**Portable cell culture medium exchanger**

**Who needs it and why**
- We supply laboratory equipment to cell culture groups. Their staff come in at night and at weekends to change medium by hand.
- They want a small unit that stands in the incubator and changes the medium of one six-well plate on a timer.

**What it must do**
- Intervals of 3, 6, 12 and 24 hours, with each change done within 30 minutes.
- At least 2.4 mL of fresh medium into every well; at least 60% of the medium fresh afterwards.
- Six changes or more between refills. Used medium is kept apart and can't run back.
- No cable through the incubator door; two days or more at the 3-hour interval.
- A stalled drive stops all further changes.

**Plate it must take**
- Corning Costar 3516, footprint 127.76 x 85.48 mm (ANSI/SLAS 1), 20 mm high.
- Wells 35 mm across at 39.12 mm pitch, floors 2.5 mm above the base, seeded with 3 mL.
- Floor height varies by up to 0.25 mm, and floors bow by up to 0.3 mm.
- Cells grow on the floors. Nothing may touch them.

**Surroundings and handling**
- 37 °C, nearly saturated air with CO2, which must reach the wells.
- Whole wells can be viewed from below with the plate in place.
- Everything that the medium touches lifts out as one set, by hand, without tools.

**Limits**
- 260 x 220 mm on the shelf, 160 mm high.
- 700 g with a seeded plate, before supply medium is added.

**Business**
- 200 units a year.
- A middle-priced product: cost matters, but a lost culture costs the user more.
- Processes and suppliers are open.

**Design reasoning**

**What six wells ask for**

A 35 mm well has 962 mm² of floor, so 3 mL stands only 3.1 mm deep. I set the fresh dose at 2.7 mL. Pump tube with its bore held to 1.0 ±0.03 mm varies the dose by 6%, so the leanest channel still brings 2.54 mL. Six changes at the richest dose, 2.86 mL, take 103 mL. A 100 mL bottle is too small, so supply and waste each get a bought 125 mL bottle.

**Two pumps that never touch the liquid**

One pump run both ways would push old medium back into the wells. Syringes would have to be twelve, each holding 16 mL for six changes, with a drive for every set. I choose two roller pumps with six tubes each, one to drain and one to fill. Only the tubes are wetted, so they lift out with the bottles and needles. A pinched tube is also its own valve when the rotor stops.

**Side by side in a tray**

Stacking the plate over the pumps would save shelf area but block the view from below. So the tray has three strips: controller and bottles, then pumps, then plate. It measures 228 x 194 mm, and the tube loops over the caps bring the height to 140 mm. A 118 x 77 mm window clears the wells' 113.2 x 74.1 mm outline. The pumps stand in a shallow V, 15° each way, on a common 1 mm aluminium plate. A clear acrylic strip parts them from the culture plate.

**Pinching six tubes at once**

Two rollers would need a track of more than 180°, and a one-piece track that wraps so far can't lift off the rotor. Three rollers stand 120° apart. A 130° track lets one shut the tubes 10° before the next lets go.

The track radius is 10.5 mm and the gap 0.7 mm, against 1.0 mm for two tube walls. Under load I expect the squeeze to settle near a fifth. I estimate 60 N on a roller and a drag of 1 N per tube: 6 x 1 N x 9.8 mm = 0.06 N m, or 0.12 while two rollers pinch. The 16 mm gear motor gives 0.12 N m rated at 10 rpm, and 0.3 stalled, so the drag has to be measured.

Each turn moves about 0.036 mL per channel. Filling takes 75 turns, or 7.5 minutes. Draining takes 120 turns, or 12 minutes, and ends in air: the narrowest drain tube can move 4.1 mL and the widest supply tube brings 2.9, so no well keeps a surplus.

The rotor shaft is stainless and runs in a 686 and a 684 bearing. Both seats are bored in line in one acetal body, and two dowels hold the motor plate in line with them. Each aluminium roller has two small ball bearings on a stepped pin.

**Opening a head with fingers**

The track is cut in an aluminium bed, because only 2.2 mm is free for its hooks under the hinge pin, and acetal that thin would creep at 37 °C and let the gap grow. At the motor end the bed seats on two round shoulders of the body, and at the other end open hooks hold it under a hinge pin; together they set the gap. A stainless spring clip presses the bed onto the shoulders. The tubes lift the clip end with 60 N x 17.5 / 34.5 = 30 N, and I set the clip for about 60 N. With the clip swung back, the bed tilts 45° and draws off its pin.

**Needles above living cells**

Lower drain tips leave less old medium but come nearer the cells. Plate height, floor bow and my gluing gauge can add up to 0.25 + 0.30 + 0.10 = 0.65 mm, so the tips stand 0.7 mm above the floor. That leaves 0.67 mL, and a refilled well is 2.7 / 3.37 = 80% fresh. The needles are glued while the lid stands on the gauge by its own spacers, so the spacers' height error drops out.

The drain tips sit 8.3 mm from the well's centre. The lid can be about 5 mm aside when they pass the rim, and tips close to the wall would strike it. The spacers leave 4.7 mm over the plate for gas. Set down on a bench, the lid's skirt keeps the tips 1.4 mm clear.

**Bottles, straws and tubes**

Supply straws reach to 2.3 mm above the bottle's floor. Waste straws end in the neck, above the liquid, so waste can't siphon back. Silicone cuffs plug the tubes into the caps. A silicone collar on each side of a head is bonded to all six tubes: 12 mm² of bond per tube should hold about 12 N against the 1 N drag. The collars drop into slots, and the bed shuts them in.

**Power, turns and damp**

A change runs a motor for 19.5 minutes at 0.2 A, or 65 mAh. Eight a day take 0.52 Ah, so two days take 1.04 Ah. AAA cells hold about that and leave no margin; two AA cells should last three to four days at 10 rpm, but at 6.5 rpm two days take 1.6 Ah.

The controller reads each motor's own voltage to count turns and to detect a stall, so no encoder is needed. The fill starts only when the drain's turns are counted. A gasket, a grommet and key seals slow the damp at the controller, and an O-ring and a wire seal do so at each motor. Water vapour still passes ABS walls, so the board is coated as well. No tube passes under a motor lead, so the kit lifts out freely. Slack in every lead lets the controller cover lie beside its box while cells are changed.

**Making 200 a year**

Tray, controller box and cover are moulded in ABS and the lid in clear polycarbonate. At this volume the tools weigh heavily, and I expect other routes to cost about the same; moulding gives thin, smooth walls that wipe clean. Those parts therefore have draft and even walls. Bodies, beds and motor covers are milled; shafts, rollers, pins, keys and caps are turned. Flat parts are laser-cut (the polycarbonate bars, which would char, are milled), and the pump plate and the clips are then bent. The needles are bent from capillary tube, the straws are cut from polypropylene tube, and the two-layer board is etched. Bearings, motors, bottles, vents, tubes, screws and cells are bought.

**Putting it together**

The roller cage drops into the pump body, the shaft slides through it, and the large bearing, motor and cover follow. Pumps and controller are screwed to the tray from below. The kit is built apart and set in from above with both beds off. Then each bed is hooked, laid down and latched, and its label is stuck on.

**Check against the brief**

- Intervals: four, chosen by key; the firmware is to be written and tested.
- Change time: 19.5 minutes at 10 rpm. The motors slow as the cells run down, and 30 minutes needs 195 / 30 = 6.5 rpm. The 2.2 V cut-off gives (2.2 - 0.2 x 4.3) / 0.21 = 6.4 rpm, so it must rise; to be tested on weak cells.
- Dose: 2.54 mL at the narrowest bore; to be tested by weighing every channel.
- Fresh share: 80%, and 66% with the tip at its highest and the leanest dose. The meniscus isn't counted, so to be tested.
- Changes per refill: met, seven at the nominal dose and six with the widest tubes (103 mL and about 8 left behind, of 125).
- Waste apart, no return: met for the bottle, and for the tubes once a drain has ended in air. A head opened in mid-drain lets what is in its tubes run back, up to about 0.45 mL into a well. So each bed carries a 26 x 10.5 mm label: swap the culture plate for an empty one before opening either bed. The label only warns; nothing locks the beds, so this case is missed until a bed lock or a check valve in each drain tube is added.
- Two days without a cable: to be tested.
- Stop on a stall: needs the same unwritten firmware; to be tested.
- Nothing touches the cells: 0.05 mm clear with every error at its worst, if gauge and glue hold 0.10 mm; to be tested. Tilting the lid by 0.6° uses that up, as the front tips hang 5 mm ahead of where its spacers bear on the plate; it needs spacers further forward.
- Damp and gas exchange: to be tested.
- View from below: met.
- One set, no tools: met for bottles, tubes, lid and needles; the plate lifts out by itself.
- Size: met, 228 x 194 x 140 mm.
- Mass: met by estimate, 553 + 35 + 18 = 606 g with the seeded plate, against 700 g.
- Cost: not costed.

Weak spots remain. Cells grow under the drain tips, and only height spares them. At the low extreme the drain leaves almost no film; if cells dry in trials, the tips must rise. Another make of plate needs its own gauge. No sensor sees an empty bottle or a blocked needle, and a blocked drain would in time overfill its well. Both stay open: the controller must stop when a refill is due, and each tube, drain and supply, needs a flow sensor. A primed supply tube siphons if its bed is opened, so here too the empty plate must be in place first, to catch the medium, and a bed lock must guard this as well.

design.py (build123d, millimetres) builds the pieces and their assembly, and ends with product, the parts list, where each made piece names the folder of its shop programs. Its other words: bodies: what moves as one, the first standing still; joins: how the copies of a body hold; joints: a tree, each at 0 in the pose drawn; holds_by: the pair that keeps a setting, or hand, or load; stops: copies that meet at the end of a range; cables: drawn only; order: each copy with the way it comes from, and how far; show: about six seconds of the product at work; along: threaded on before the wire is fixed; bends: pressed aside as the other moves; in_place: wound, tied or threaded where it sits; yearly: how many are made in a year; spec: the ratings, loads, sizes and flows of such a product; lead: screwed in along its way; drives: what moves each axis. Part 1 of 3:

FILE: design.py
"""Portable medium exchanger: two six-channel roller pumps change the medium of one six-well plate on a timer."""

import functools
import math

from build123d import *


DRAFT, RIB_DRAFT, RIB, ROOT_R = 1, 0.5, 1.2, 0.6
ON_FLOOR = (Align.CENTER, Align.CENTER, Align.MIN)
HANGING = (Align.CENTER, Align.CENTER, Align.MAX)

# Tray: a rim wall on a ledge, and a sunken well in which everything stands
TRAY_W, TRAY_D, TRAY_H, TRAY_WALL, TRAY_R, TRAY_EDGE_R = 228, 194, 36, 1.7, 7, 2
LEDGE_Z = 12
WELL_X, WELL_Y, WELL_R = 109.5, 75.5, 4
BAY_FRONT, MOTOR_BAY_FRONT, BAY_BACK, BAY_STEP_X, BAY_X, BAY_MOUTH_X = -95.2, -93.2, 82, -50, -23.5, -15.5
GROOVE_XS, GROOVE_W, GROOVE_DEPTH = (-46, 67), 11, 2.5
CATCH_W, CATCH_OUT, CATCH_RAMP, CATCH_H = 7, 1.4, 2, 3  # a ramped catch under the rim in each groove
SHALLOW_GROOVE_X, SHALLOW_GROOVE_DEPTH = -80, 1.2
RIM_NOTCHES = [(-TRAY_W / 2, -57, 16, 7), (TRAY_W / 2, 57, 16, 7), (-TRAY_W / 2, -3, 24, 4), (TRAY_W / 2, -3, 24, 4)]  # x, y, length, depth
NICK_X, NICK_W, NICK_DEPTH = -85, 3, 2
SEAT_W, SEAT_D, SEAT_H = 86.3, 128.6, 1.2  # for an ANSI/SLAS 1 plate
SEAT_RIB_X, SEAT_RIB_Y, SEAT_RIB_H, SEAT_KNEE, SEAT_LEAD, SEAT_LAND = 28, 40, 4, 1.5, 1.6, 0.5  # the ramps catch a plate 2 aside
WINDOW_W, WINDOW_D, WINDOW_R = 77, 118, 6  # for an inverted microscope
BOTTLE_RIB_H, SLOT_RIB_H, SLOT_RIB_L, SLOT_PLAY = 5, 8, 5, 0.3
FOOT_D, FOOT_H, FEET = 10, 3, [(-99, -85), (-99, 72), (100, -67), (100, 67)]
FLOOR = FOOT_H + TRAY_WALL
PARTITION_X, PARTITION_T, PARTITION_L, PARTITION_H, PARTITION_R = 5, 2, 146.5, 20, 1.5

# Six-well plate and the nozzle lid on it: ANSI/SLAS 1 fixes the footprint, Corning Costar 3516 the body and the wells
PLATE_X, PLATE_W, PLATE_D, PLATE_H, PLATE_WALL, PLATE_STEP, PLATE_SKIRT_H = 58, 85.48, 127.76, 20, 1, 1.4, 2.5
WELL_PITCH, WELL_BORE, WELL_FLOOR, MEDIUM_DEPTH = 39.12, 35, 2.5, 3.1
ROWS = [-WELL_PITCH, 0, WELL_PITCH]
WELLS = [(side * WELL_PITCH / 2, row) for side in (-1, 1) for row in ROWS]
LID_W, LID_D, LID_H, LID_WALL, LID_R, LID_GAP = 96, 139, 24.5, 1.6, 3, 4.7  # set down on a bench, its skirt keeps the needles clear of it
GRIP_L, GRIP_DEPTH = 36, 1.3
SPACER_XS, SPACER_Y, SPACER_L, LID_RIB = (11.3, 35.5), 9.5, 13, 1.4
GUIDE_Y, GUIDE_PLAY, GUIDE_L, GUIDE_KNEE, GUIDE_FOOT, GUIDE_LEAD = 52, 0.6, 5.2, 14, 1.5, 4.9  # the guides ramp out into the skirt
PIP_X, PIP_YS, PIP_D, PIP_H = 24, (19.5, 61), 2.5, 1.5
LID_TOP = FLOOR + PLATE_H + LID_GAP + LID_WALL
BAR_L, BAR_W, BAR_T, BAR_Y, BAR_R = 75, 9, 2, -1.5, 1.5
BAR_PEGS, PEG_D, PEG_H, PEG_HOLE = [(-22, BAR_Y), (22, BAR_Y)], 2, 1.6, 2.1
NEEDLE_D, NEEDLE_WALL, NEEDLE_R = 1.2, 0.2, 2.5  # metric capillary tube
NEEDLE_HOLE, NEEDLE_SINK, NEEDLE_CLEAR = 1.35, 1.9, 1.6  # the bar guides a needle, the lid only lets it through
DRAIN_AT, FILL_AT = (11.3, 0.5), (33.5, -3.5)  # from the middle of each pair of wells
DRAIN_TAIL, FILL_TAIL, DRAIN_TIP, FILL_TIP = 11, 15, 0.7, 8  # tips above the well's floor, set as they are glued, with the lid standing on a gauge by its own spacers
DRAIN_TURNS = (40, 28, 16)  # the tails point toward the trunk, front row first
FILL_LEVEL = LID_TOP + BAR_T + NEEDLE_R
DRAIN_LEVEL = FILL_LEVEL + 2.4

# Bottles, 125 mL square with a 38-430 neck, and their caps
BOTTLE_X, WASTE_Y, SUPPLY_Y = -80.5, -2, 52
BOTTLE_W, BOTTLE_R, BOTTLE_H, BOTTLE_WALL, BOTTLE_HEEL = 52, 9, 99, 0.9, 4
SHOULDER_START, SHOULDER_CREST, SHOULDER_END = 49, 62, 74  # heights at which the dome meets the corners, the middle of the sides and the neck
NECK_D, NECK_BORE, NECK_THREAD, NECK_PITCH, NECK_RIDGE, NECK_TURNS, FLANK = 35.1, 28.5, 37.4, 25.4 / 6, 1, 2, 30  # 38-430
CAP_CREST, CAP_ROOT, CAP_GROOVE = 35.4, 37.9, 1.2
CAP_D, CAP_H, CAP_TOP, CAP_R, CAP_BORE, CAP_THREAD = 42, 28, 4, 2.4, 38.2, (7, 17.5)
LINER_D, LINER_BORE, LINER_T, LINER_SET = 38, 27, 1.5, 1.2
CAP_Z = FLOOR + BOTTLE_H + LINER_SET + CAP_TOP - CAP_H
STRAW_D, STRAW_WALL, STRAW_PROUD, STRAW_CIRCLE = 1.2, 0.2, 5, 6
STRAW_HOLE, STRAW_MITRE = 1.6, 45  # a straw drops freely through its cap; its slanted top leads it into its tube
WASTE_STRAW_L, SUPPLY_STRAW_L = 30, 106  # waste drips from the neck, 27 above a full bottle's level, so that none can run back
CUFF_D, CUFF_L = 3, 7  # a silicone cuff on each tube's end, which plugs it into the cap from outside
CUFF_SEAT, CUFF_SEAT_L, CUFF_MOUTH, CUFF_CONE = 2.7, 3.2, 3.6, 60  # squeezes cuff and tube on the straw by 20%: seal and grip
VENT_D, VENT_HOLE, VENT_BARB, VENT_HEAD, VENT_AT = 4, 3.9, 4.5, 5, (-9, 5)  # inside the liner and the neck
CAP_TURN = 75  # where a cap comes tight

# Tubes: silicone 1 x 2, six to a pump
TUBE_D, TUBE_BORE, TUBE_BEND, TUBE_LAP, CHANNELS, CHANNEL_PITCH = 2, 1, 4, 4, 6, 3.8
TUBE_TOLERANCE = 0.03  # pump grade: the bore sets the dose, and the wall the pinch
LANES = [i - (CHANNELS - 1) / 2 for i in range(CHANNELS)]
TIE_W, TIE_T, TIE_R, TRUNK_TIE_R = 2.5, 0.8, 3.85, 4.9

# Pump: y along the shaft with the motor at -y, origin on the shaft in the middle of the head
PUMP_SKEW, DRAIN_PUMP_AT, FILL_PUMP_AT = 15, (-19.5, -29.5), (-21.5, 17)
CHAMBER_R, PINCH_GAP = 10.5, 0.7  # under load it squeezes the tube's two walls by about a fifth
TRACK = 65  # degrees to each side of the top: one roller shuts the tubes 10 degrees before the other lets go
TUBE_LIE = 0.85  # a tube's middle from the track, against which the rollers flatten it
MOUTH_R = TUBE_BEND - TUBE_LIE
MOUTH_X, MOUTH_Z = [(CHAMBER_R + MOUTH_R) * f(math.radians(TRACK)) for f in (math.sin, math.cos)]
TUBE_Z = MOUTH_Z - TUBE_BEND
HEAD_W, HEAD_L, WALL_W, END_WALL, MOTOR_WALL, BODY_BOTTOM, DECK_Z, FIX_Y = 31, 29, 23, 5.5, 8, -15.5, 0.6, 17
BODY_END, BODY_FACE = HEAD_L / 2 + END_WALL, -HEAD_L / 2 - MOTOR_WALL
SADDLE_TOP, SADDLE_FLANK, POCKET_W, POCKET_R, RUN_PLAY = 8.5, 30, 20.6, 3, 0.2
BED_L, BED_TOP, BED_CHAMFER, RIDGE_L, RIDGE_TOP = HEAD_L - RUN_PLAY, 14, 1.8, 4.5, 16.5
FLUTE_Y, FLUTE_R, FLUTE_DEPTH, REBATE_X, REBATE_Z = 7.5, 3, 2, 11.8, 5.5
LUG_W, LUG_END, LUG_FLAT, LUG_SLOPE, NOSE_Y, NOSE_R = 21.6, BODY_FACE + 0.3, 4, 10, -18.8, 4
HINGE_Y, HINGE_Z, HINGE_PIN_L, EAR_HOLE, HINGE_BORE = 17.5, 11.5, 22, 1.97, 2.05
HOOK_SLANT, HOOK_L, HOOK_BACK = 45, 2.2, 2.8  # the knuckles are open hooks: shut, the bed can't leave its pin; tilted by the slant, it draws off
BED_SWING = 57  # the hooks' tips meet the floor between the ears, well before one bed can reach the other
LABEL_W, LABEL_D, LABEL_T, LABEL_R, LABEL_Y = 26, 10.5, 0.25, 1, 8.3  # on the bed's flat top, between its grip ridge and its hinge
EAR_GAP, EAR_FLOOR, EAR_R, KNUCKLE_GAP, KNUCKLE_BOTTOM, KNUCKLE_END = 16, 8.3, 3, 9, HINGE_Z - HOOK_BACK, 21.2
PIN_D, PIN_HOLE, PIVOT_Y, PIVOT_Z, PIVOT_L, PIVOT_HEAD = 2, 1.95, -17, -7.5, 8, (3.5, 1.3)
CLIP_X, CLIP_T, CLIP_R, CLIP_W, CLIP_EYE, CLIP_HOLE, CLIP_SWING = (WALL_W + RUN_PLAY) / 2, 0.6, 2.4, 2.5, 4.4, 2.1, 23
CLIP_PLATE, CLIP_NECK, CLIP_PADDLE, CLIP_TAB_ANGLE = (13, 8, 5), 4, (10, 3), 60  # the plate's two lengths and its width
CLIP_ROOT_R = 1.5  # the tab leaves the plate where the spring bends most, so its corners are round
CLIP_SET = 0.5  # it holds the bed with about 60 N, twice what the tubes lift it with
CLIP_H, CLIP_HOLE_Z = BED_TOP - CLIP_SET - PIVOT_Z, (CLIP_HOLE - PIN_D) / 2
ROLLERS, ROLLER_D, ROLLER_BORE, CAGE_L, DISC_D, DISC_T = 3, 7, 4.2, 28, 17, 2
ROLLER_CIRCLE, ROLLER_L = CHAMBER_R - PINCH_GAP - ROLLER_D / 2, CAGE_L - 2 * (DISC_T + RUN_PLAY)
BIG_BEARING, SMALL_BEARING, ROLLER_BEARING = (6, 13, 5, 8.2, 8.7), (4, 9, 4, 5.6, 6), (2, 5, 2.5, 2.6, 3)  # 686, 684 and MR52: bore, outside, width, inner ring, shield
BIG_SEAT, SMALL_SEAT, JOURNAL_GRIP = BIG_BEARING[1] - 0.05, SMALL_BEARING[1] - 0.05, 0.005  # still tight at 37 C; k5 on the shaft
ROLLER_SEAT, ROLLER_PIN_D, DISC_HOLE = ROLLER_BEARING[1] - 0.01, ROLLER_BEARING[0] - 0.02, 1.96  # the pin slips through the bearings, and is tight only in the discs
ROLLER_FLOAT, ROLLER_PIN_EDGE = 0.1, 0.2  # end play between the pin's shoulders and the inner rings, so that no ball is preloaded
ROLLER_SHOULDER_D, ROLLER_JOURNAL_L = ROLLER_BEARING[3], (CAGE_L - ROLLER_L + ROLLER_FLOAT) / 2 + ROLLER_BEARING[2]
BIG_SEAT_Y = BODY_FACE + BIG_BEARING[2] + 0.1
BIG_SHOULDER, SMALL_SHOULDER, SHAFT_START, LEAD_IN = 11, 7, BODY_FACE + 0.3, 0.3
SHAFT_COLLAR, SHAFT_D, SHAFT_FLAT, CENTRE_DEPTH, DISC_PLAY = 7, 5, 2.1, 1.3, 0.015
MOTOR_SHAFT_D, MOTOR_SHAFT_FLAT, MOTOR_SHAFT_L, SOCKET_L, SOCKET_PLAY, SOCKET_PILOT, SOCKET_PILOT_L = 3, 1, 6.5, 4.5, 0.04, 2.5, 6
SOCKET_PILOT_Y, SOCKET_SINK = MOTOR_SHAFT_FLAT - SOCKET_PILOT / 2, MOTOR_SHAFT_D + 2 * LEAD_IN
MOTOR_D, GEARBOX_L, CAN_D, CAN_FLATS, CAN_L, MOTOR_BOSS, MOTOR_PCD, TERMINAL_X = 16, 13, 15.4, 12, 18.6, 5, 11, 3
SLEEVE_L, SLEEVE_T, SLEEVE_START, SLEEVE_GRIP = 9, 0.3, 3, 0.03
NECK_R, NECK_BOTTOM, MOTOR_PLATE_T, NECK_CORNER, NECK_SCREWS = 11, BODY_BOTTOM + 0.3, 2, 1.5, [(-6.5, -12.5), (6.5, -12.5)]
DOWELS, DOWEL_L, DOWEL_DEPTH, DOWEL_BORE = [(-8, -4.5), (8, -4.5)], 6, 4.2, 2.02
MOTOR_FACE = BODY_FACE - MOTOR_PLATE_T
HOOD_D, HOOD_L, HOOD_BORE, HOOD_FLOOR, HOOD_FLANGE, HOOD_R = 21.2, 37, 18.4, 1.5, 2, 2
ORING_T, GLAND_D, GLAND_L = 1.8, 19, 2.4  # squeezes a 16 x 1.8 O-ring on the gearbox by 17%
WIRE_SEAL_AT, WIRE_SEAL_HOLE, WIRE_SEAL_SEAT, WIRE_SEAL_L, WIRE_SEAL_LIP = 16.5, 4, 4.3, 1.8, 0.7
COLLAR_X, COLLAR_L, COLLAR_H, COLLAR_T, COLLAR_R = 12, 24.2, 7, 2, 1
COLLAR_HOLE = TUBE_D + 0.2  # room for the adhesive: 12 mm2 of bond hold a tube with 12 N, where the rollers tug with 1 N
COLLAR_SLOT = COLLAR_T + RUN_PLAY
OUTLET_X = COLLAR_X + COLLAR_SLOT
M2, M2_CORE, M2_CLEAR, M2_SINK, M25, M25_CORE, M25_CLEAR, M3, M3_CLEAR = 2, 1.6, 2.4, 4.5, 2.5, 2.05, 2.9, 3, 3.4
M2_PITCH, M25_PITCH, NECK_TAP, FIX_TAP, MOTOR_TAP, TAP_ROOM = 0.4, 0.45, 5, 6.2, 3, 0.8

# Plate under both pumps, with a tab that lies on the tray's ledge
RAIL_T, RAIL_R, RAIL_W, RAIL_REACH, RAIL_CORNER = 1, 1, 22, 56, 2
TAB_X, TAB_W, TAB_START, TAB_RISER, TAB_END, TAB_PIN_Y, TAB_PIN_D, TAB_HOLE = -38.5, 22, 68, 78.5, 89, 86, 2.5, 3.5
SHAFT_Z = FLOOR + RAIL_T - BODY_BOTTOM

# Controller: origin under the middle of the box; the panel is read from -x
BOX_AT, BOX_W, BOX_D, BOX_H, BOX_WALL, BOX_R, BASE_H = (-78, -60.7), 58, 64, 35, 2, 5.5, 27
POST_PITCH, POST_R, POST_CORE, POST_CORE_H = (46, 52), 5, 6, 18
GASKET_T, GASKET_SET, SPIGOT_D, SPIGOT_SEAT, SPIGOT_DEPTH, INSERT_D, INSERT_L, INSERT_HOLE_L = 1.5, 1.2, 5.4, 5.7, 1, 4, 5, 6.5
COUNTERBORE_D, COUNTERBORE_DEPTH, COVER_EDGE_R = 7.4, 3.5, 0.8
OVERLAY_W, OVERLAY_D, OVERLAY_T, OVERLAY_NOTCH = 44, 53, 0.25, 4.8
KEYS, KEY_HOLE, KEY_D, KEY_PROUD, KEY_TRAVEL = [(-6, 11), (-6, -11)], 10.2, 9.4, 1, 0.25
KEY_Z, KEY_FOOT, KEY_CONE_L, KEY_HUB, KEY_HUB_L, KEY_FLANGE, KEY_FLANGE_T = 31, 4.6, 0.7, 5.7, 1.9, 11, 0.6  # the cone's foot is narrower than the seal's bore
KEY_WELL, KEY_WELL_TOP, KEY_SEAT_Z = 11.6, 33.8, 32.4  # the flange has 0.3 of room above it and 0.5 below
KEY_SEAL_D, KEY_SEAL_BORE, KEY_SEAL_T = 14.4, 4.9, 0.5  # stretched 16% on the hub
LAMP_PITCH, LAMP_ROW, TOP_LAMP_ROW = 4.4, 2.5, 9
RUN_LAMP = (TOP_LAMP_ROW, KEYS[1][1])
RED_LAMPS = [(TOP_LAMP_ROW, KEYS[0][1]), *[(LAMP_ROW, k * LAMP_PITCH) for k in (3, 2, 1, 0, -2, -3)]]  # power, four intervals, P1, P2
PIPE_D, PIPE_HOLE, PIPE_HEAD, PIPE_L = 2.5, 2.6, 3, 6.8
BOARD_W, BOARD_D, BOARD_T, BOARD_R, BOARD_TOP, BOARD_PITCH, BOARD_HOLE = 52, 40, 1.6, 2, 27, (32, 33), 2.4
BOSS_D, BOSS_PILOT, BOSS_FLOOR = 4.8, 1.75, 1.2  # for 2.2 thread-forming screws
SWITCH_W, SWITCH_H, SWITCH_WELL, PLUNGER_D, PLUNGER_TOP, KEY_SOCKET = 6, 3.5, 2, 3.5, 7, 3.7  # PTS645, 7 high
CELL_SOCKET, MOTOR_SOCKET = (-23, -6, 2), (23, 6, 4)  # JST PH: x, y, poles; neither plug fits the other's socket
PLUS_POLE, MINUS_POLE, MOTOR_POLES = 1, 2, [(2, 1), (3, 4)]  # plus and minus of the cells, of P1 and of P2
PLUG_PITCH, SOCKET_H, PLUG_H = 2, 6, 8
PLUG_Z = BOARD_TOP - BOARD_T - PLUG_H
BOX_BOSSES, BOX_BOSS_H = [(-21.5, -15), (21.5, 15)], 6
HOLDER_W, HOLDER_L, HOLDER_H, HOLDER_WALL, HOLDER_Z, HOLDER_SCREW_Y = 31.6, 58, 11, 1.2, 7.2, 15
CELL_D, CELL_L, CELL_X, CONTACT_T = 14.3, 50.3, 7.4, 0.8  # IEC LR6
CONTACT_D, EYELET_D, EYELET_PROUD, CELL_SPRING = 7, 2, 0.5, (6.5, 5.3)
CELL_Z = HOLDER_Z + HOLDER_WALL + CELL_D / 2
GROMMET_Y, GROMMET_Z, GROMMET_HOLE, GROMMET_SEAT, GROMMET_LIP = -12, 8.5, 8, 8.5, 1.2  # the wires go through before their plug goes on
WIRE_D, WIRE_HOLE, WIRE_PITCH, TAIL_D, TAIL_L, LEAD_TIE_X = 1, 0.9, 1.5, 4.6, 3.5, 23.5
LOOP_X, LOOP_ENDS, LOOP_Z, LOOP_R, LOOP_PITCH, LOOP_TURNS = 17.4, (15.5, -2), 12.4, 3.7, 2.3, 2  # slack in each lead, 140 in all


# ---------------------------------------------------------------- shared features

def drafted(sketch, wide, narrow, angle=DRAFT):
    """The sketch drawn from the height where it has its size to the other height, narrowing by the draft."""
    solids = []
    for face in sketch.faces():
        with BuildPart() as prism:
            extrude(face.moved(Pos(0, 0, wide)), amount=abs(narrow - wide), dir=(0, 0, narrow - wide))
            draft([f for f in prism.faces() if abs(f.normal_at().Z) < 0.5], Plane((0, 0, wide), z_dir=(0, 0, narrow - wide)), angle)
        solids.append(prism.solid())
    return Part(solids)


def hollow(sketch, mouth, floor):
    """The room inside a moulding: drafted from its mouth, and rounded where it meets the floor."""
    with BuildPart() as room:
        add(drafted(sketch, mouth, floor))
        fillet(room.edges().filter_by_position(Axis.Z, floor - 0.01, floor + 0.01), ROOT_R)
    return room.part


def rounded(width, depth, radius):
    with BuildSketch() as outline:
        RectangleRounded(width, depth, radius)
    return outline.sketch


def guide_ribs(width, depth, xs, ys, length, thickness, heights, lead):
    """Ribs round a rectangle. The heights are their root, knee and tip: from the knee they ramp out by the lead, and centre what comes between them."""
    root, knee, tip = heights
    with BuildSketch() as plan:
        for side in (-1, 1):
            with Locations(*[Location((x, side * depth / 2), 90 * side) for x in xs], *[Location((side * width / 2, y), 90 - 90 * side) for y in ys]):
                Rectangle(length, thickness, align=(Align.MIN, Align.CENTER))
    with BuildPart() as ribs:
        add(drafted(plan.sketch, root, tip, RIB_DRAFT))
        for height, out in ((knee, 0), (tip, lead)):
            with BuildSketch(Plane.XY.offset(height)):
                Rectangle(width + 2 * out, depth + 2 * out)
        loft(mode=Mode.SUBTRACT)
    return ribs.part


def turned(profile):
    """A solid of revolution about z from the corners (radius, z) of its half section."""
    with BuildPart() as solid:
        with BuildSketch(Plane.XZ):
            Polygon(*profile, align=None)
        revolve(axis=Axis.Z)
    return solid.part


def across_shaft(y):
    """The sketch plane square to the pump's shaft at y: x to the right, z up, facing the motor."""
    return Plane.XZ.offset(-y)


def pump_place(at, turn):
    return Location((*at, SHAFT_Z), (0, 0, turn))


def pole_at(socket, number):
    """Where a pole of a socket lies on the board; pole 1 is the one at the front."""
    x, y, poles = socket
    return x, y + (number - (poles + 1) / 2) * PLUG_PITCH


CATCHES = [Location((x, side * (TRAY_D / 2 - GROOVE_DEPTH), TRAY_H), (0, 0, 90 - 90 * side)) for x in GROOVE_XS for side in (-1, 1)]
PUMPS = [pump_place(DRAIN_PUMP_AT, -PUMP_SKEW), pump_place(FILL_PUMP_AT, 180 + PUMP_SKEW)]
PUMP_SCREWS = [tuple((pump * Pos(0, y)).position)[:2] for pump in PUMPS for y in (-FIX_Y, FIX_Y)]
ROLLER_PINS = [(ROLLER_CIRCLE * math.sin(k * math.tau / ROLLERS), -ROLLER_CIRCLE * math.cos(k * math.tau / ROLLERS)) for k in range(ROLLERS)]
FLUTES = [(i * (HEAD_W / 2 - FLUTE_DEPTH + FLUTE_R), j * FLUTE_Y) for i in (-1, 1) for j in (-1, 1)]
BOX = Location((*BOX_AT, FLOOR))
POSTS = [(i * POST_PITCH[0] / 2, j * POST_PITCH[1] / 2) for i in (-1, 1) for j in (-1, 1)]
BOARD_HOLES = [(i * BOARD_PITCH[0] / 2, j * BOARD_PITCH[1] / 2) for i in (-1, 1) for j in (-1, 1)]
BOX_SCREWS = [(BOX_AT[0] + x, BOX_AT[1] + y) for x, y in BOX_BOSSES]
LAMPS = [RUN_LAMP, *RED_LAMPS]
BAR_HOLES = [(side * x, y) for side in (-1, 1) for x, y in (DRAIN_AT, FILL_AT)]
STRAW_HOLES = [(STRAW_CIRCLE * math.cos(k * math.tau / CHANNELS), STRAW_CIRCLE * math.sin(k * math.tau / CHANNELS)) for k in range(CHANNELS)]
CAPS = [Location((BOTTLE_X, y, CAP_Z), (0, 0, CAP_TURN)) for y in (WASTE_Y, SUPPLY_Y)]


# ---------------------------------------------------------------- tray

def rim_outline(inset):
    grooves = [(x, side, GROOVE_DEPTH) for x in GROOVE_XS for side in (-1, 1)] + [(SHALLOW_GROOVE_X, -1, SHALLOW_GROOVE_DEPTH)]
    with BuildSketch() as outline:
        RectangleRounded(TRAY_W, TRAY_D, TRAY_R)
        for x, side, depth in grooves:
            with Locations(Location((x, side * TRAY_D / 2), 90 + 90 * side)):
                Trapezoid(GROOVE_W, depth, 60, align=(Align.CENTER, Align.MIN), mode=Mode.SUBTRACT)
        if inset:
            offset(amount=-inset, kind=Kind.INTERSECTION)
    return outline.sketch


def well_outline(inset):
    step = MOTOR_BAY_FRONT - BAY_FRONT
    with BuildSketch() as outline:
        Polygon((-WELL_X, BAY_FRONT), (BAY_STEP_X - step, BAY_FRONT), (BAY_STEP_X, MOTOR_BAY_FRONT), (BAY_X, MOTOR_BAY_FRONT), (BAY_MOUTH_X, -WELL_Y), (WELL_X, -WELL_Y),
                (WELL_X, WELL_Y), (BAY_X, WELL_Y), (BAY_X, BAY_BACK), (-WELL_X, BAY_BACK), align=None)
        fillet([v for v in outline.vertices() if abs(v.X) > WELL_X - 1 or v.X == BAY_X and abs(v.Y) > WELL_Y], WELL_R)
        if inset:
            offset(amount=-inset, kind=Kind.INTERSECTION)
    return outline.sketch


@functools.cache
def tray_outside():
    with BuildPart() as outside:
        add(drafted(rim_outline(0), TRAY_H, LEDGE_Z))
        fillet(outside.edges().group_by(Axis.Z)[0], TRAY_EDGE_R)
        with Locations(*CATCHES):
            add(drafted(rounded(CATCH_W, 2 * CATCH_OUT, 0.5), 0, -CATCH_H))
        add(drafted(well_outline(0), LEDGE_Z + TRAY_WALL, 0))
        fillet(outside.edges().group_by(Axis.Z)[0], TRAY_EDGE_R)
    return outside.part


def make_tray():
    fence_x = BOTTLE_X + BOTTLE_W / 2 + RIB
    with BuildPart() as tray:
        add(tray_outside())
        add(hollow(rim_outline(TRAY_WALL), TRAY_H, LEDGE_Z + TRAY_WALL), mode=Mode.SUBTRACT)
        add(hollow(well_outline(TRAY_WALL), LEDGE_Z + TRAY_WALL + ROOT_R, TRAY_WALL), mode=Mode.SUBTRACT)
        with BuildSketch(Plane.YZ, mode=Mode.PRIVATE) as ramp:
            Polygon((0, 0), (CATCH_OUT, -CATCH_RAMP), (CATCH_OUT, 0), align=None)
        with Locations(*CATCHES):
            add(extrude(ramp.sketch, amount=CATCH_W / 2, both=True, mode=Mode.PRIVATE), mode=Mode.SUBTRACT)
        for x, y, length, depth in RIM_NOTCHES:
            add(drafted(rounded(4 * TRAY_WALL, length, 1), TRAY_H, TRAY_H - depth, 5).moved(Pos(x, y)), mode=Mode.SUBTRACT)
        add(drafted(rounded(NICK_W, 6 * TRAY_WALL, 1), TRAY_H, TRAY_H - NICK_DEPTH, 5).moved(Pos(NICK_X, -TRAY_D / 2)), mode=Mode.SUBTRACT)
        # a dam round the plate's skirt, and eight ramps that lead it in
        with BuildSketch() as seat:
            with Locations((PLATE_X, 0)):
                RectangleRounded(SEAT_W + 2 * RIB, SEAT_D + 2 * RIB, 2 + RIB)
                RectangleRounded(SEAT_W, SEAT_D, 2, mode=Mode.SUBTRACT)
        add(drafted(seat.sketch, TRAY_WALL, TRAY_WALL + SEAT_H, 4))
        with Locations((PLATE_X, 0, TRAY_WALL)):
            add(guide_ribs(SEAT_W, SEAT_D, (-SEAT_RIB_X, SEAT_RIB_X), (-SEAT_RIB_Y, SEAT_RIB_Y), SEAT_LEAD + SEAT_LAND, RIB, (0, SEAT_KNEE, SEAT_RIB_H), SEAT_LEAD))
        # fences that keep the bottles in place
        with BuildSketch() as fences:
            for y in (WASTE_Y, SUPPLY_Y):
                with Locations((fence_x, y)):
                    Rectangle(RIB, BOTTLE_W - 2 * BOTTLE_R)
            with Locations((BOTTLE_X, (WASTE_Y + SUPPLY_Y) / 2)):
                Rectangle(BOTTLE_W - 2 * BOTTLE_R, RIB)
        add(drafted(fences.sketch, TRAY_WALL, TRAY_WALL + BOTTLE_RIB_H))
        # a slot at each end for the partition
        with BuildSketch() as slots:
            with Locations((PARTITION_X, 0)), GridLocations(PARTITION_T + RIB + SLOT_PLAY, 2 * WELL_Y - TRAY_WALL - SLOT_RIB_L - 1, 2, 2):
                Rectangle(RIB, SLOT_RIB_L)
        add(drafted(slots.sketch, TRAY_WALL, TRAY_WALL + SLOT_RIB_H, RIB_DRAFT))
        with BuildSketch(Plane.XY.offset(LEDGE_Z + TRAY_WALL), mode=Mode.PRIVATE) as pin:  # locates the pump plate
            with Locations((TAB_X, TAB_PIN_Y)):
                Circle(TAB_PIN_D / 2)
        extrude(pin.sketch, amount=2 * RAIL_T, taper=5)
        add(drafted(rounded(WINDOW_W, WINDOW_D, WINDOW_R), TRAY_WALL, 0, 3).moved(Pos(PLATE_X, 0)), mode=Mode.SUBTRACT)
        with Locations(*PUMP_SCREWS, *BOX_SCREWS):
            Cylinder(M25_CLEAR / 2, TRAY_WALL, align=ON_FLOOR, mode=Mode.SUBTRACT)
    return tray.part


def make_partition():
    with BuildPart() as partition:
        with BuildSketch():
            RectangleRounded(PARTITION_L, PARTITION_H, PARTITION_R, align=(Align.CENTER, Align.MIN))
        extrude(amount=PARTITION_T)
    return partition.part


def rail_outline(end):
    """The flat of the pump plate: a strip under each pump, and the tab straight back to y = end."""
    def edge(side):
        front, rear = PUMPS[0] * Pos(side * RAIL_W / 2, -RAIL_REACH), PUMPS[1] * Pos(-side * RAIL_W / 2, -RAIL_REACH * 0.75)
        knees = PUMPS[0] * Pos(side * RAIL_W / 2, FIX_Y), PUMPS[1] * Pos(-side * RAIL_W / 2, FIX_Y)
        return [*[tuple(p.position)[:2] for p in (front, *knees, rear)], (TAB_X + side * TAB_W / 2, TAB_START), (TAB_X + side * TAB_W / 2, end)]

    with BuildSketch() as outline:
        Polygon(*edge(1), *edge(-1)[::-1], align=None)
        fillet(outline.vertices().sort_by(Axis.Y)[:2], RAIL_CORNER)
    return outline.sketch


def make_pump_plate():
    with BuildPart() as plate:
        with BuildSketch(Plane.YZ.offset(TAB_X - TAB_W / 2)) as joggle:
            Polygon((TAB_START, 0), (TAB_RISER + RAIL_T, 0), (TAB_RISER + RAIL_T, LEDGE_Z), (TAB_END, LEDGE_Z), (TAB_END, LEDGE_Z + RAIL_T),
                    (TAB_RISER, LEDGE_Z + RAIL_T), (TAB_RISER, RAIL_T), (TAB_START, RAIL_T), align=None)
            outer, inner = [(TAB_RISER + RAIL_T, 0), (TAB_RISER, LEDGE_Z + RAIL_T)], [(TAB_RISER, RAIL_T), (TAB_RISER + RAIL_T, LEDGE_Z)]
            for corners, radius in ((outer, RAIL_R + RAIL_T), (inner, RAIL_R)):
                fillet([joggle.vertices().sort_by_distance((*corner, 0))[0] for corner in corners], radius)
        extrude(amount=TAB_W)
        extrude(rail_outline(TAB_START + 1), amount=RAIL_T, dir=(0, 0, 1))
        with Locations(*PUMP_SCREWS):
            Hole(M25_CLEAR / 2)
        with Locations((TAB_X, TAB_PIN_Y, LEDGE_Z)):
            Hole(TAB_HOLE / 2)
    return plate.part


# ---------------------------------------------------------------- pump

def arch(radius, bottom, corner=0):
    """A round top about the shaft on straight sides."""
    with BuildSketch() as outline:
        Rectangle(2 * radius, -bottom, align=(Align.CENTER, Align.MAX))
        if corner:
            fillet(outline.vertices().group_by(Axis.Y)[0], corner)
        Circle(radius)
    return outline.sketch


def saddle_section():
    """The motor wall seen along the shaft. The bed's track seats on its two round shoulders, which sets the pinch gap."""
    x, z = [CHAMBER_R * f(math.radians(SADDLE_FLANK)) for f in (math.cos, math.sin)]
    knee = z - (WALL_W / 2 - x) / math.tan(math.radians(SADDLE_FLANK))
    with BuildSketch() as section:
        Polygon((-x, z), (-WALL_W / 2, knee), (-WALL_W / 2, BODY_BOTTOM), (WALL_W / 2, BODY_BOTTOM), (WALL_W / 2, knee), (x, z), align=None)
        Circle(CHAMBER_R)
        split(bisect_by=Plane.XZ.offset(-SADDLE_TOP))
    return section.sketch


def make_pump_body():
    small_floor = HEAD_L / 2 + SMALL_BEARING[2]
    with BuildPart() as body:
        with Locations((0, HEAD_L / 2 + END_WALL / 2, BODY_BOTTOM)):  # the end wall, with two ears for the bed's hinge
            Box(WALL_W, END_WALL, BED_TOP - BODY_BOTTOM, align=ON_FLOOR)
        fillet(body.edges().group_by(Axis.Z)[-1].sort_by(Axis.Y)[0], EAR_R)
        with Locations((0, HINGE_Y, EAR_FLOOR)):
            Box(EAR_GAP, 2 * END_WALL, BED_TOP, align=ON_FLOOR, mode=Mode.SUBTRACT)
        with Locations((0, 0, BODY_BOTTOM)):
            Box(HEAD_W, HEAD_L, DECK_Z - BODY_BOTTOM, align=ON_FLOOR)
        with BuildSketch(across_shaft(-HEAD_L / 2)):
            add(saddle_section())
        extrude(amount=MOTOR_WALL)
        with BuildSketch(Plane.XY.offset(-POCKET_W / 2)):  # room for the rotor
            RectangleRounded(POCKET_W, HEAD_L, POCKET_R)
        extrude(amount=DECK_Z + POCKET_W / 2, mode=Mode.SUBTRACT)
        with BuildSketch(Plane.XY.offset(TUBE_Z - COLLAR_H / 2)):  # the tubes' collars drop in here
            with GridLocations(2 * COLLAR_X + COLLAR_T, 0, 2, 1):
                SlotCenterToCenter(COLLAR_L, COLLAR_SLOT, rotation=90)
        extrude(amount=COLLAR_H, mode=Mode.SUBTRACT)
        with Locations(across_shaft(BODY_FACE)):  # both bearing seats, and the dowels that hold the motor in line with them
            CounterSinkHole(BIG_SEAT / 2, BIG_SEAT / 2 + LEAD_IN, BIG_SEAT_Y - BODY_FACE, 90)
            Hole(BIG_SHOULDER / 2, MOTOR_WALL)
            Hole(SMALL_SEAT / 2, small_floor - BODY_FACE)
            Hole(SMALL_SHOULDER / 2)
            with Locations(*DOWELS):
                Hole(PIN_HOLE / 2, DOWEL_DEPTH)
            with Locations(*NECK_SCREWS):
                Hole(M2 / 2, NECK_TAP)
                Hole(M2_CORE / 2, NECK_TAP + TAP_ROOM)
        with Locations(Plane((0, HINGE_Y, HINGE_Z), z_dir=(1, 0, 0))):
            Hole(EAR_HOLE / 2)
        with Locations(*[Plane((side * WALL_W / 2, PIVOT_Y, PIVOT_Z), z_dir=(side, 0, 0)) for side in (-1, 1)]):
            Hole(PIN_HOLE / 2, PIVOT_L - CLIP_T - RUN_PLAY / 2)
        with Locations((0, -FIX_Y, BODY_BOTTOM), (0, FIX_Y, BODY_BOTTOM)):
            Hole(M25 / 2, FIX_TAP)
            Hole(M25_CORE / 2, FIX_TAP + TAP_ROOM)
    return body.part


def bed_section(top=BED_TOP):
    """The tube bed seen along the shaft: the track, rounded off into a mouth at each end. A higher top adds the grip ridge."""
    eaves, crown = BED_TOP - BED_CHAMFER, HEAD_W / 2 - BED_CHAMFER - top + BED_TOP
    with BuildSketch() as section:
        with BuildLine():
            track = CenterArc((0, 0), CHAMBER_R, 90 - TRACK, 2 * TRACK)
            left, right = JernArc(track @ 1, track % 1, MOUTH_R, -TRACK) @ 1, JernArc(track @ 0, -(track % 0), MOUTH_R, TRACK) @ 1
            Polyline(right, (HEAD_W / 2, right.Y), (HEAD_W / 2, eaves), (crown, top), (-crown, top), (-HEAD_W / 2, eaves), (-HEAD_W / 2, left.Y), left)
        make_face()
    return section.sketch


def lug_section():
    """Gabled, so that the clip bears in its middle and bends as a spring."""
    eaves = BED_TOP - (LUG_W - LUG_FLAT) / 2 * math.tan(math.radians(LUG_SLOPE))
    half = [(LUG_W / 2, REBATE_Z), (LUG_W / 2, eaves), (LUG_FLAT / 2, BED_TOP)]
    with BuildSketch() as section:
        Polygon(*half, *[(-x, z) for x, z in half[::-1]], align=None)
    return section.sketch


def knuckle_section():
    with BuildSketch() as section:
        with Locations((0, KNUCKLE_BOTTOM)):
            Rectangle(EAR_GAP - RUN_PLAY, BED_TOP - KNUCKLE_BOTTOM, align=(Align.CENTER, Align.MIN))
    return section.sketch


def hook_opening():
    """What is cut from a knuckle, about the hinge with the slot along +y: the slot, its lead-in, and all beyond the hook's tip and back."""
    half, far = HINGE_BORE / 2, 2 * HOOK_BACK
    with BuildSketch() as opening:
        Polygon((half, 0), (half, HOOK_L - LEAD_IN), (half + LEAD_IN, HOOK_L), (HOOK_BACK, HOOK_L), (HOOK_BACK, -HOOK_L), (far, -HOOK_L), (far, far),
                (-HOOK_BACK, far), (-HOOK_BACK, HOOK_L), (-half - LEAD_IN, HOOK_L), (-half, HOOK_L - LEAD_IN), (-half, 0), align=None)
    return opening.sketch


def make_tube_bed():  # aluminium, so that the pinch doesn't bow it
    with BuildPart() as bed:
        with BuildSketch(across_shaft(0)):
            add(lug_section())
            Circle(CHAMBER_R, mode=Mode.SUBTRACT)
        extrude(amount=-LUG_END)
        with BuildSketch(Plane.YZ):  # the nose, up which the clip draws the bed down and snaps past centre
            with Locations((NOSE_Y, BED_TOP - NOSE_R)):
                Rectangle(NOSE_R, NOSE_R, align=(Align.MAX, Align.MIN))
                Circle(NOSE_R, mode=Mode.SUBTRACT)
        extrude(amount=LUG_W / 2, both=True, mode=Mode.SUBTRACT)
        for section, length in ((bed_section(), BED_L), (bed_section(RIDGE_TOP), RIDGE_L)):
            with BuildSketch(across_shaft(0)):
                add(section)
            extrude(amount=length / 2, both=True)
        with BuildSketch(across_shaft(KNUCKLE_END)):
            add(knuckle_section())
            Rectangle(KNUCKLE_GAP, 2 * BED_TOP, mode=Mode.SUBTRACT)
            Circle(CHAMBER_R, mode=Mode.SUBTRACT)
        extrude(amount=KNUCKLE_END - BED_L / 2)
        with BuildSketch(Plane.YZ):  # opens the knuckles into hooks
            with Locations(Location((HINGE_Y, HINGE_Z), -HOOK_SLANT)):
                add(hook_opening())
        extrude(amount=EAR_GAP / 2, both=True, mode=Mode.SUBTRACT)
        with Locations(*[(side * HEAD_W / 2, 0, REBATE_Z) for side in (-1, 1)]):  # these rebates shut the collars in
            Box(HEAD_W - 2 * REBATE_X, HEAD_L, REBATE_Z, align=HANGING, mode=Mode.SUBTRACT)
        with Locations(*FLUTES):  # finger holds
            Hole(FLUTE_R)
        with Locations(Plane((0, HINGE_Y, HINGE_Z), z_dir=(1, 0, 0))):
            Hole(HINGE_BORE / 2)
    return bed.part


def make_bed_label():  # printed on its back, in four lines: "Swap the culture plate for an empty one before opening either bed"
    with BuildPart() as label:
        with BuildSketch():
            RectangleRounded(LABEL_W, LABEL_D, LABEL_R)
        extrude(amount=LABEL_T)
    return label.part


def clip_plate():
    (length, crest, width), leg = CLIP_PLATE, CLIP_W / 2
    with BuildSketch() as plate:
        Polygon((-length / 2, -leg), (-crest / 2, -width / 2), (crest / 2, -width / 2), (length / 2, -leg), (length / 2, leg), (crest / 2, width / 2), (-crest / 2, width / 2), (-length / 2, leg), align=None)
    return plate.sketch


def make_clip():  # z = 0 is its pivot; drawn at its free height, and so into the lug that it presses
    leg, top, bend = CLIP_X + CLIP_T / 2, CLIP_H + CLIP_T / 2, CLIP_R + CLIP_T / 2
    with BuildPart() as clip:
        with BuildSketch(Plane.XZ):
            with BuildLine():
                FilletPolyline((-leg, 0), (-leg, top), (leg, top), (leg, 0), radius=bend)
            trace(line_width=CLIP_T)
        extrude(amount=CLIP_W / 2, both=True)
        with BuildSketch(Plane.XY.offset(CLIP_H)):
            add(clip_plate())
        extrude(amount=CLIP_T)
        with BuildSketch(Plane.YZ):  # the finger tab curls up over the motor's neck
            with BuildLine():
                curl = JernArc((-CLIP_PLATE[2] / 2, top), (-1, 0), bend, -CLIP_TAB_ANGLE)
            trace(line_width=CLIP_T)
        extrude(amount=CLIP_NECK / 2 + CLIP_ROOT_R, both=True)
        with BuildSketch(Plane.XY.offset(CLIP_H)):  # its neck runs into the plate with a radius at each side
            with Locations((0, -CLIP_PLATE[2] / 2 - bend)), GridLocations(CLIP_NECK + 2 * CLIP_ROOT_R, 0, 2, 1):
                SlotOverall(2 * bend, 2 * CLIP_ROOT_R, rotation=90)
        extrude(amount=bend, mode=Mode.SUBTRACT)
        with BuildSketch(Plane((0, (curl @ 1).X, (curl @ 1).Y), x_dir=(1, 0, 0), z_dir=(0, (curl % 1).Y, -(curl % 1).X))):
            RectangleRounded(*CLIP_PADDLE, 1, align=(Align.CENTER, Align.MAX))
        extrude(amount=CLIP_T / 2, both=True)
        with Locations(*[Plane((side * leg, 0, CLIP_HOLE_Z), z_dir=(1, 0, 0)) for side in (-1, 1)]):
            Cylinder(CLIP_EYE / 2, CLIP_T)
            Hole(CLIP_HOLE / 2)
    return clip.part


def d_section(diameter, flat, play=0):
    with BuildSketch() as section:
        Circle(diameter / 2 + play)
        split(bisect_by=Plane.XZ.offset(-flat - play))
    return section.sketch


def make_rotor_shaft():  # z is the pump's y; the flat drives both discs
    big, small, end = (BIG_BEARING[0] + JOURNAL_GRIP) / 2, (SMALL_BEARING[0] + JOURNAL_GRIP) / 2, HEAD_L / 2 + SMALL_BEARING[2]
    with BuildPart() as shaft:
        add(turned([(0, SHAFT_START), (big - LEAD_IN, SHAFT_START), (big, SHAFT_START + LEAD_IN), (big, BIG_SEAT_Y), (SHAFT_COLLAR / 2, BIG_SEAT_Y), (SHAFT_COLLAR / 2, -CAGE_L / 2),
                    (small, -CAGE_L / 2), (small, end - LEAD_IN), (small - LEAD_IN, end), (CENTRE_DEPTH * math.tan(math.radians(30)), end), (0, end - CENTRE_DEPTH)]))
        with BuildSketch(Plane.XY.offset(-CAGE_L / 2)):
            add(d_section(SHAFT_D, SHAFT_FLAT))
        extrude(amount=(CAGE_L + HEAD_L) / 2)
        with BuildSketch(Plane.XY.offset(SHAFT_START)):  # for a 3 mm motor shaft with one flat
            add(d_section(MOTOR_SHAFT_D, MOTOR_SHAFT_FLAT, SOCKET_PLAY))
        extrude(amount=SOCKET_L, mode=Mode.SUBTRACT)
        with Locations((0, 0, SHAFT_START)):  # a lead-in, and chip room for the broach
            Cone(SOCKET_SINK / 2, 0, SOCKET_SINK / 2, align=ON_FLOOR, mode=Mode.SUBTRACT)
            with Locations((0, SOCKET_PILOT_Y)):
                Hole(SOCKET_PILOT / 2, SOCKET_PILOT_L)
    return shaft.part


def make_rotor_disc():  # carries the rollers' pins; retaining compound fills its play on the shaft
    with BuildPart() as disc:
        with BuildSketch():
            Circle(DISC_D / 2)
            add(d_section(SHAFT_D, SHAFT_FLAT, DISC_PLAY), mode=Mode.SUBTRACT)
        extrude(amount=DISC_T)
        with Locations(*ROLLER_PINS):
            Hole(DISC_HOLE / 2)
    return disc.part


def make_roller():  # rolls on all six tubes, with a ball bearing in each end
    with BuildPart() as roller:
        Cylinder(ROLLER_D / 2, ROLLER_L, align=ON_FLOOR)
        with Locations(Plane.XY.offset(ROLLER_L), -Plane.XY):
            CounterBoreHole(ROLLER_BORE / 2, ROLLER_SEAT / 2, ROLLER_BEARING[2])
        chamfer(roller.edges().filter_by(GeomType.CIRCLE).filter_by(lambda edge: edge.center().Z < 0.01 or edge.center().Z > ROLLER_L - 0.01), RUN_PLAY)
    return roller.part


def make_roller_pin():  # its shoulders stand between the inner rings, and keep the roller off the discs
    with BuildPart() as pin:
        Cylinder(ROLLER_PIN_D / 2, CAGE_L, align=ON_FLOOR)
        chamfer(pin.edges().filter_by(GeomType.CIRCLE), ROLLER_PIN_EDGE)
        with Locations((0, 0, CAGE_L / 2)):
            Cylinder(ROLLER_SHOULDER_D / 2, CAGE_L - 2 * ROLLER_JOURNAL_L)
    return pin.part


def make_motor_plate():  # z = 0 lies on the pump body, the motor on its top
    with BuildPart() as plate:
        extrude(arch(NECK_R, NECK_BOTTOM, NECK_CORNER), amount=MOTOR_PLATE_T)
        Hole(MOTOR_BOSS / 2)
        with Locations(*DOWELS):
            Hole(DOWEL_BORE / 2)
        with Locations(*NECK_SCREWS):
            Hole(M2_CLEAR / 2)
        with Locations(Plane(origin=(0, 0, 0), x_dir=(1, 0, 0), z_dir=(0, 0, -1))), GridLocations(MOTOR_PCD, 0, 2, 1):
            CounterSinkHole(M2_CLEAR / 2, M2_SINK / 2, counter_sink_angle=90)
    return plate.part


def make_motor_cover():  # z = 0 lies on the motor plate; sealed on the gearbox and round the leads, against the incubator's damp
    with BuildPart() as cover:
        Cylinder(HOOD_D / 2, HOOD_L, align=ON_FLOOR)
        fillet(cover.edges().group_by(Axis.Z)[-1], HOOD_R)
        extrude(arch(NECK_R, NECK_BOTTOM, NECK_CORNER), amount=HOOD_FLANGE)
        with Locations(-Plane.XY):
            Hole(HOOD_BORE / 2, HOOD_L - HOOD_FLOOR)
            CounterSinkHole(GLAND_D / 2, GLAND_D / 2 + LEAD_IN, GLAND_L, 90)
        with Locations(Plane((0, -HOOD_D / 2, WIRE_SEAL_AT), z_dir=(0, -1, 0))):  # the motor's leads leave underneath
            Hole(WIRE_SEAL_HOLE / 2, HOOD_D / 2)
        with Locations(*NECK_SCREWS):
            Hole(M2_CLEAR / 2)
    return cover.part


def make_collar():  # 70 Shore A; a pair is bonded to the six tubes 28 apart, so that they lie taut in their lanes, up to 8% stretched, and can't creep
    with BuildPart() as collar:
        with BuildSketch():
            RectangleRounded(COLLAR_L, COLLAR_H, COLLAR_R)
        extrude(amount=COLLAR_T)
        with GridLocations(CHANNEL_PITCH, 0, CHANNELS, 1):
            Hole(COLLAR_HOLE / 2)
    return collar.part

# ---------------------------------------------------------------- controller

def box_opening():
    with BuildSketch() as opening:
        RectangleRounded(BOX_W - 2 * BOX_WALL, BOX_D - 2 * BOX_WALL, BOX_R - BOX_WALL)
        for x, y in POSTS:
            with Locations((x + math.copysign(POST_R, x), y + math.copysign(POST_R, y))):
                RectangleRounded(4 * POST_R, 4 * POST_R, POST_R, mode=Mode.SUBTRACT)
    return opening.sketch


def pins(places, diameter, root, tip, angle=DRAFT):
    """Round bosses with draft, or the core pins that form holes."""
    with BuildSketch() as rounds:
        with Locations(*places):
            Circle(diameter / 2)
    return drafted(rounds.sketch, root, tip, angle)


@functools.cache
def box_outside():
    with BuildPart() as outside:
        add(drafted(rounded(BOX_W, BOX_D, BOX_R), BASE_H, 0))
        fillet(outside.edges().group_by(Axis.Z)[0], COVER_EDGE_R)
        add(pins(POSTS, POST_CORE, 0, POST_CORE_H), mode=Mode.SUBTRACT)  # the posts are cored from below
        with BuildSketch():  # pilots for the screws from the tray
            with Locations(*BOX_BOSSES):
                Circle(BOSS_PILOT / 2)
        extrude(amount=BOX_BOSS_H, mode=Mode.SUBTRACT)
    return outside.part


def make_controller_box(drilled=True):
    holder_screws = [(0, -HOLDER_SCREW_Y), (0, HOLDER_SCREW_Y)]
    with BuildPart() as box:
        add(box_outside())
        add(hollow(box_opening(), BASE_H, BOX_WALL), mode=Mode.SUBTRACT)
        add(pins(BOX_BOSSES, BOSS_D, BOX_WALL, BOX_BOSS_H + BOSS_FLOOR))
        with Locations(*BOX_BOSSES):
            Hole(BOSS_PILOT / 2, BOX_BOSS_H)
        add(pins(holder_screws, BOSS_D, BOX_WALL, HOLDER_Z))
        with BuildSketch() as ribs:  # carry the cell holder
            with Locations(*holder_screws):
                Rectangle(HOLDER_W - 2 * HOLDER_WALL, RIB)
        add(drafted(ribs.sketch, BOX_WALL, HOLDER_Z))
        with Locations((0, 0, HOLDER_Z)), Locations(*holder_screws):
            Hole(BOSS_PILOT / 2, HOLDER_Z - BOSS_FLOOR)
        add(pins(POSTS, INSERT_D, BASE_H - SPIGOT_DEPTH, BASE_H - SPIGOT_DEPTH - INSERT_HOLE_L, RIB_DRAFT), mode=Mode.SUBTRACT)  # for M3 heat-set inserts
        with Locations((0, 0, BASE_H)), Locations(*POSTS):
            Hole(SPIGOT_SEAT / 2, SPIGOT_DEPTH)
        if drilled:
            with Locations(Plane((BOX_W / 2, GROMMET_Y, GROMMET_Z), z_dir=(1, 0, 0))):
                Hole(GROMMET_HOLE / 2, 2 * BOX_WALL)
    return box.part


@functools.cache
def cover_outside():
    with BuildPart() as outside:
        add(drafted(rounded(BOX_W, BOX_D, BOX_R), BASE_H + GASKET_SET, BOX_H))
        fillet(outside.edges().group_by(Axis.Z)[-1], COVER_EDGE_R)
        add(pins(POSTS, COUNTERBORE_D, BOX_H, BOX_H - COUNTERBORE_DEPTH), mode=Mode.SUBTRACT)
    return outside.part


def make_controller_cover():
    ceiling = BOX_H - BOX_WALL
    with BuildPart() as cover:
        add(cover_outside())
        add(hollow(box_opening(), BASE_H + GASKET_SET, ceiling), mode=Mode.SUBTRACT)
        with Locations((0, 0, BASE_H - SPIGOT_DEPTH)), Locations(*POSTS):  # spigots locate the cover and limit the gasket's squeeze
            Cone(SPIGOT_D / 2 - 0.1, SPIGOT_D / 2, SPIGOT_DEPTH + GASKET_SET, align=ON_FLOOR)
        add(pins(BOARD_HOLES, BOSS_D, ceiling, BOARD_TOP))
        add(pins(BOARD_HOLES, BOSS_PILOT + 0.05, BOARD_TOP, BOX_H - BOSS_FLOOR, RIB_DRAFT), mode=Mode.SUBTRACT)
        add(pins(POSTS, M3_CLEAR, BASE_H - SPIGOT_DEPTH, BOX_H - COUNTERBORE_DEPTH), mode=Mode.SUBTRACT)
        add(pins(KEYS, KEY_SEAL_D, ceiling, KEY_SEAT_Z))  # a seat for each key's seal, round a well for its flange
        add(pins(KEYS, KEY_WELL, KEY_SEAT_Z, KEY_WELL_TOP), mode=Mode.SUBTRACT)
        for places, diameter in ((KEYS, KEY_HOLE), (LAMPS, PIPE_HOLE)):
            with Locations((0, 0, BOX_H)), Locations(*places):
                Hole(diameter / 2)
    return cover.part


def make_gasket():  # 30 Shore A; drawn at its free thickness, which the cover squeezes by a fifth
    with BuildPart() as gasket:
        with BuildSketch():
            RectangleRounded(BOX_W, BOX_D, BOX_R)
            add(box_opening(), mode=Mode.SUBTRACT)
            with Locations(*POSTS):
                Circle(SPIGOT_SEAT / 2, mode=Mode.SUBTRACT)
        extrude(amount=GASKET_T)
    return gasket.part


def make_overlay():
    with BuildPart() as overlay:
        with BuildSketch():
            Rectangle(OVERLAY_W, OVERLAY_D)
            for places, diameter in ((POSTS, 2 * OVERLAY_NOTCH), (KEYS, KEY_HOLE), (LAMPS, PIPE_HEAD + 0.1)):
                with Locations(*places):
                    Circle(diameter / 2, mode=Mode.SUBTRACT)
        extrude(amount=OVERLAY_T)
    return overlay.part


def make_key():  # z = 0 is the foot of its hub; it goes in from behind the cover, and is shut in between that and the switch's plunger
    hub, flange, head, top = KEY_HUB / 2, KEY_FLANGE / 2, KEY_HUB_L + KEY_FLANGE_T, BOX_H + KEY_PROUD - KEY_Z
    with BuildPart() as key:
        add(turned([(0, 0), (KEY_FOOT / 2, 0), (hub, KEY_CONE_L), (hub, KEY_HUB_L), (flange, KEY_HUB_L), (flange, head),  # lead-in cone, hub and flange
                    (KEY_D / 2, head), (KEY_D / 2, top), (0, top)]))
        chamfer(key.edges().group_by(Axis.Z)[-1], LEAD_IN)
        Hole(KEY_SOCKET / 2, BOARD_TOP + PLUNGER_TOP - KEY_Z)
    return key.part


def make_key_seal():  # pushed over the cone of the key's hub and glued to its seat in the cover, against the incubator's damp
    with BuildPart() as seal:
        Cylinder(KEY_SEAL_D / 2, KEY_SEAL_T, align=ON_FLOOR)
        Hole(KEY_SEAL_BORE / 2)
    return seal.part


def make_board():
    with BuildPart() as board:
        with BuildSketch():
            RectangleRounded(BOARD_W, BOARD_D, BOARD_R)
            with Locations(*BOARD_HOLES):
                Circle(BOARD_HOLE / 2, mode=Mode.SUBTRACT)
        extrude(amount=BOARD_T)
    return board.part


# ---------------------------------------------------------------- wetted kit

def lid_outline(inset):
    with BuildSketch() as outline:
        RectangleRounded(LID_W, LID_D, LID_R)
        for side in (-1, 1):
            with Locations(Location((side * LID_W / 2, 0), side * 90)):
                Trapezoid(GRIP_L, GRIP_DEPTH, 30, align=(Align.CENTER, Align.MIN), mode=Mode.SUBTRACT)
        if inset:
            offset(amount=-inset, kind=Kind.INTERSECTION)
    return outline.sketch


@functools.cache
def lid_outside():
    with BuildPart() as outside:
        add(drafted(lid_outline(0), 0, LID_H))
        fillet(outside.edges().group_by(Axis.Z)[-1], 1)
        with Locations(*[(i * PIP_X, j * y, LID_H) for i in (-1, 1) for j in (-1, 1) for y in PIP_YS]):
            Cone(PIP_D / 2, PIP_D / 2 - 0.2, PIP_H, align=ON_FLOOR)
        with Locations(*[(x, row + y, LID_H) for row in ROWS for x, y in BAR_PEGS]):  # locate the cross bars
            Cone(PEG_D / 2, PEG_D / 2 - 0.1, PEG_H, align=ON_FLOOR)
    return outside.part


def make_nozzle_lid(drilled=True):
    ceiling = LID_H - LID_WALL
    reach_x, reach_y = PLATE_W / 2 - PLATE_STEP + GUIDE_PLAY, PLATE_D / 2 - PLATE_STEP + GUIDE_PLAY
    with BuildPart() as lid:
        add(lid_outside())
        add(hollow(lid_outline(LID_WALL), 0, ceiling), mode=Mode.SUBTRACT)
        with BuildSketch() as spacers:  # stand on the plate and leave a gap for gas
            with Locations(*[(side * x, row + SPACER_Y) for side in (-1, 1) for x in SPACER_XS for row in ROWS]):
                SlotOverall(SPACER_L, LID_RIB, rotation=90)
        add(drafted(spacers.sketch, ceiling, ceiling - LID_GAP, RIB_DRAFT))
        add(guide_ribs(2 * reach_x, 2 * reach_y, [0], (-GUIDE_Y, GUIDE_Y), GUIDE_L, LID_RIB, (ceiling, GUIDE_KNEE, GUIDE_FOOT), GUIDE_LEAD))  # centre the lid on the plate
        if drilled:
            with Locations(*[(x, row + y, LID_H) for row in ROWS for x, y in BAR_HOLES]):
                Hole(NEEDLE_CLEAR / 2, 2 * LID_WALL)
    return lid.part


def make_cross_bar():  # guides the four needles of one pair of wells
    with BuildPart() as bar:
        with BuildSketch():
            with Locations((0, BAR_Y)):
                RectangleRounded(BAR_L, BAR_W, BAR_R)
        extrude(amount=BAR_T)
        with Locations((0, 0, BAR_T)):
            with Locations(*BAR_HOLES):
                CounterSinkHole(NEEDLE_HOLE / 2, NEEDLE_SINK / 2, counter_sink_angle=90)
            with Locations(*BAR_PEGS):
                Hole(PEG_HOLE / 2)
    return bar.part


DRAIN_LEG, FILL_LEG = DRAIN_LEVEL - FLOOR - WELL_FLOOR - DRAIN_TIP, FILL_LEVEL - FLOOR - WELL_FLOOR - FILL_TIP


def needle(leg, tail):
    """Capillary tube: the leg hangs from the origin, the tail points along +x."""
    with BuildPart() as bent:
        with BuildLine(Plane.XZ) as path:
            FilletPolyline((0, -leg), (0, 0), (tail, 0), radius=NEEDLE_R)
        with BuildSketch(Plane.XY.offset(-leg)):
            Circle(NEEDLE_D / 2)
            Circle(NEEDLE_D / 2 - NEEDLE_WALL, mode=Mode.SUBTRACT)
        sweep(path=path.wire())
    return bent.part


def make_drain_needle():  # cut square, so that it drains down to its tip and no point hangs lower, toward the cells
    return needle(DRAIN_LEG, DRAIN_TAIL)


def make_fill_needle():
    return needle(FILL_LEG, FILL_TAIL)


def straw(length):  # the length is that of its axis
    with BuildPart() as cut:
        Cylinder(STRAW_D / 2, length + STRAW_D, align=ON_FLOOR)
        Hole(STRAW_D / 2 - STRAW_WALL)
        split(bisect_by=Plane(Location((0, 0, length), (0, -STRAW_MITRE, 0))), keep=Keep.BOTTOM)
    return cut.part


def make_waste_straw():
    return straw(WASTE_STRAW_L)


def make_supply_straw():
    return straw(SUPPLY_STRAW_L)


def make_cap_liner():  # seals on the bottle's lip, and stays in the cap behind its thread; drawn at its free thickness
    with BuildPart() as liner:
        Cylinder(LINER_D / 2, LINER_T, align=ON_FLOOR)
        Hole(LINER_BORE / 2)
    return liner.part


def thread_turn(inner, outer, tip, z):
    """One right-hand turn of the bottle thread from the height z on +x; it is tip wide at its outer diameter."""
    root = tip + (outer - inner) * math.tan(math.radians(FLANK))
    with BuildPart() as turn:
        with BuildLine() as path:
            Helix(NECK_PITCH, NECK_PITCH, inner / 2, center=(0, 0, z))
        with BuildSketch(Plane.XZ):
            Polygon((inner / 2, z - root / 2), (outer / 2, z - tip / 2), (outer / 2, z + tip / 2), (inner / 2, z + root / 2), align=None)
        sweep(path=path.wire(), is_frenet=True)
    return turn.part


def make_cap():  # z = 0 is its mouth; 38-430 thread inside
    with BuildPart() as cap:
        Cylinder(CAP_D / 2, CAP_H, align=ON_FLOOR)
        fillet(cap.edges().group_by(Axis.Z)[-1], CAP_R)
        add(turned([(0, 0), (CAP_BORE / 2 + LEAD_IN, 0), (CAP_BORE / 2, LEAD_IN), (CAP_BORE / 2, CAP_THREAD[0]), (CAP_CREST / 2, CAP_THREAD[0]), (CAP_CREST / 2, CAP_THREAD[1]),
                    (CAP_BORE / 2, CAP_THREAD[1]), (CAP_BORE / 2, CAP_H - CAP_TOP), (0, CAP_H - CAP_TOP)]), mode=Mode.SUBTRACT)
        for k in range(math.ceil(CAP_THREAD[1] / NECK_PITCH)):
            add(thread_turn(CAP_CREST - 0.4, CAP_ROOT, CAP_GROOVE, k * NECK_PITCH), mode=Mode.SUBTRACT)
        with Locations((0, 0, CAP_H)):
            with Locations(*STRAW_HOLES):
                Hole(STRAW_HOLE / 2, CAP_TOP)
                CounterSinkHole(CUFF_SEAT / 2, CUFF_MOUTH / 2, CUFF_SEAT_L, CUFF_CONE)
            with Locations(VENT_AT):
                Hole(VENT_HOLE / 2, CAP_TOP)
    return cap.part
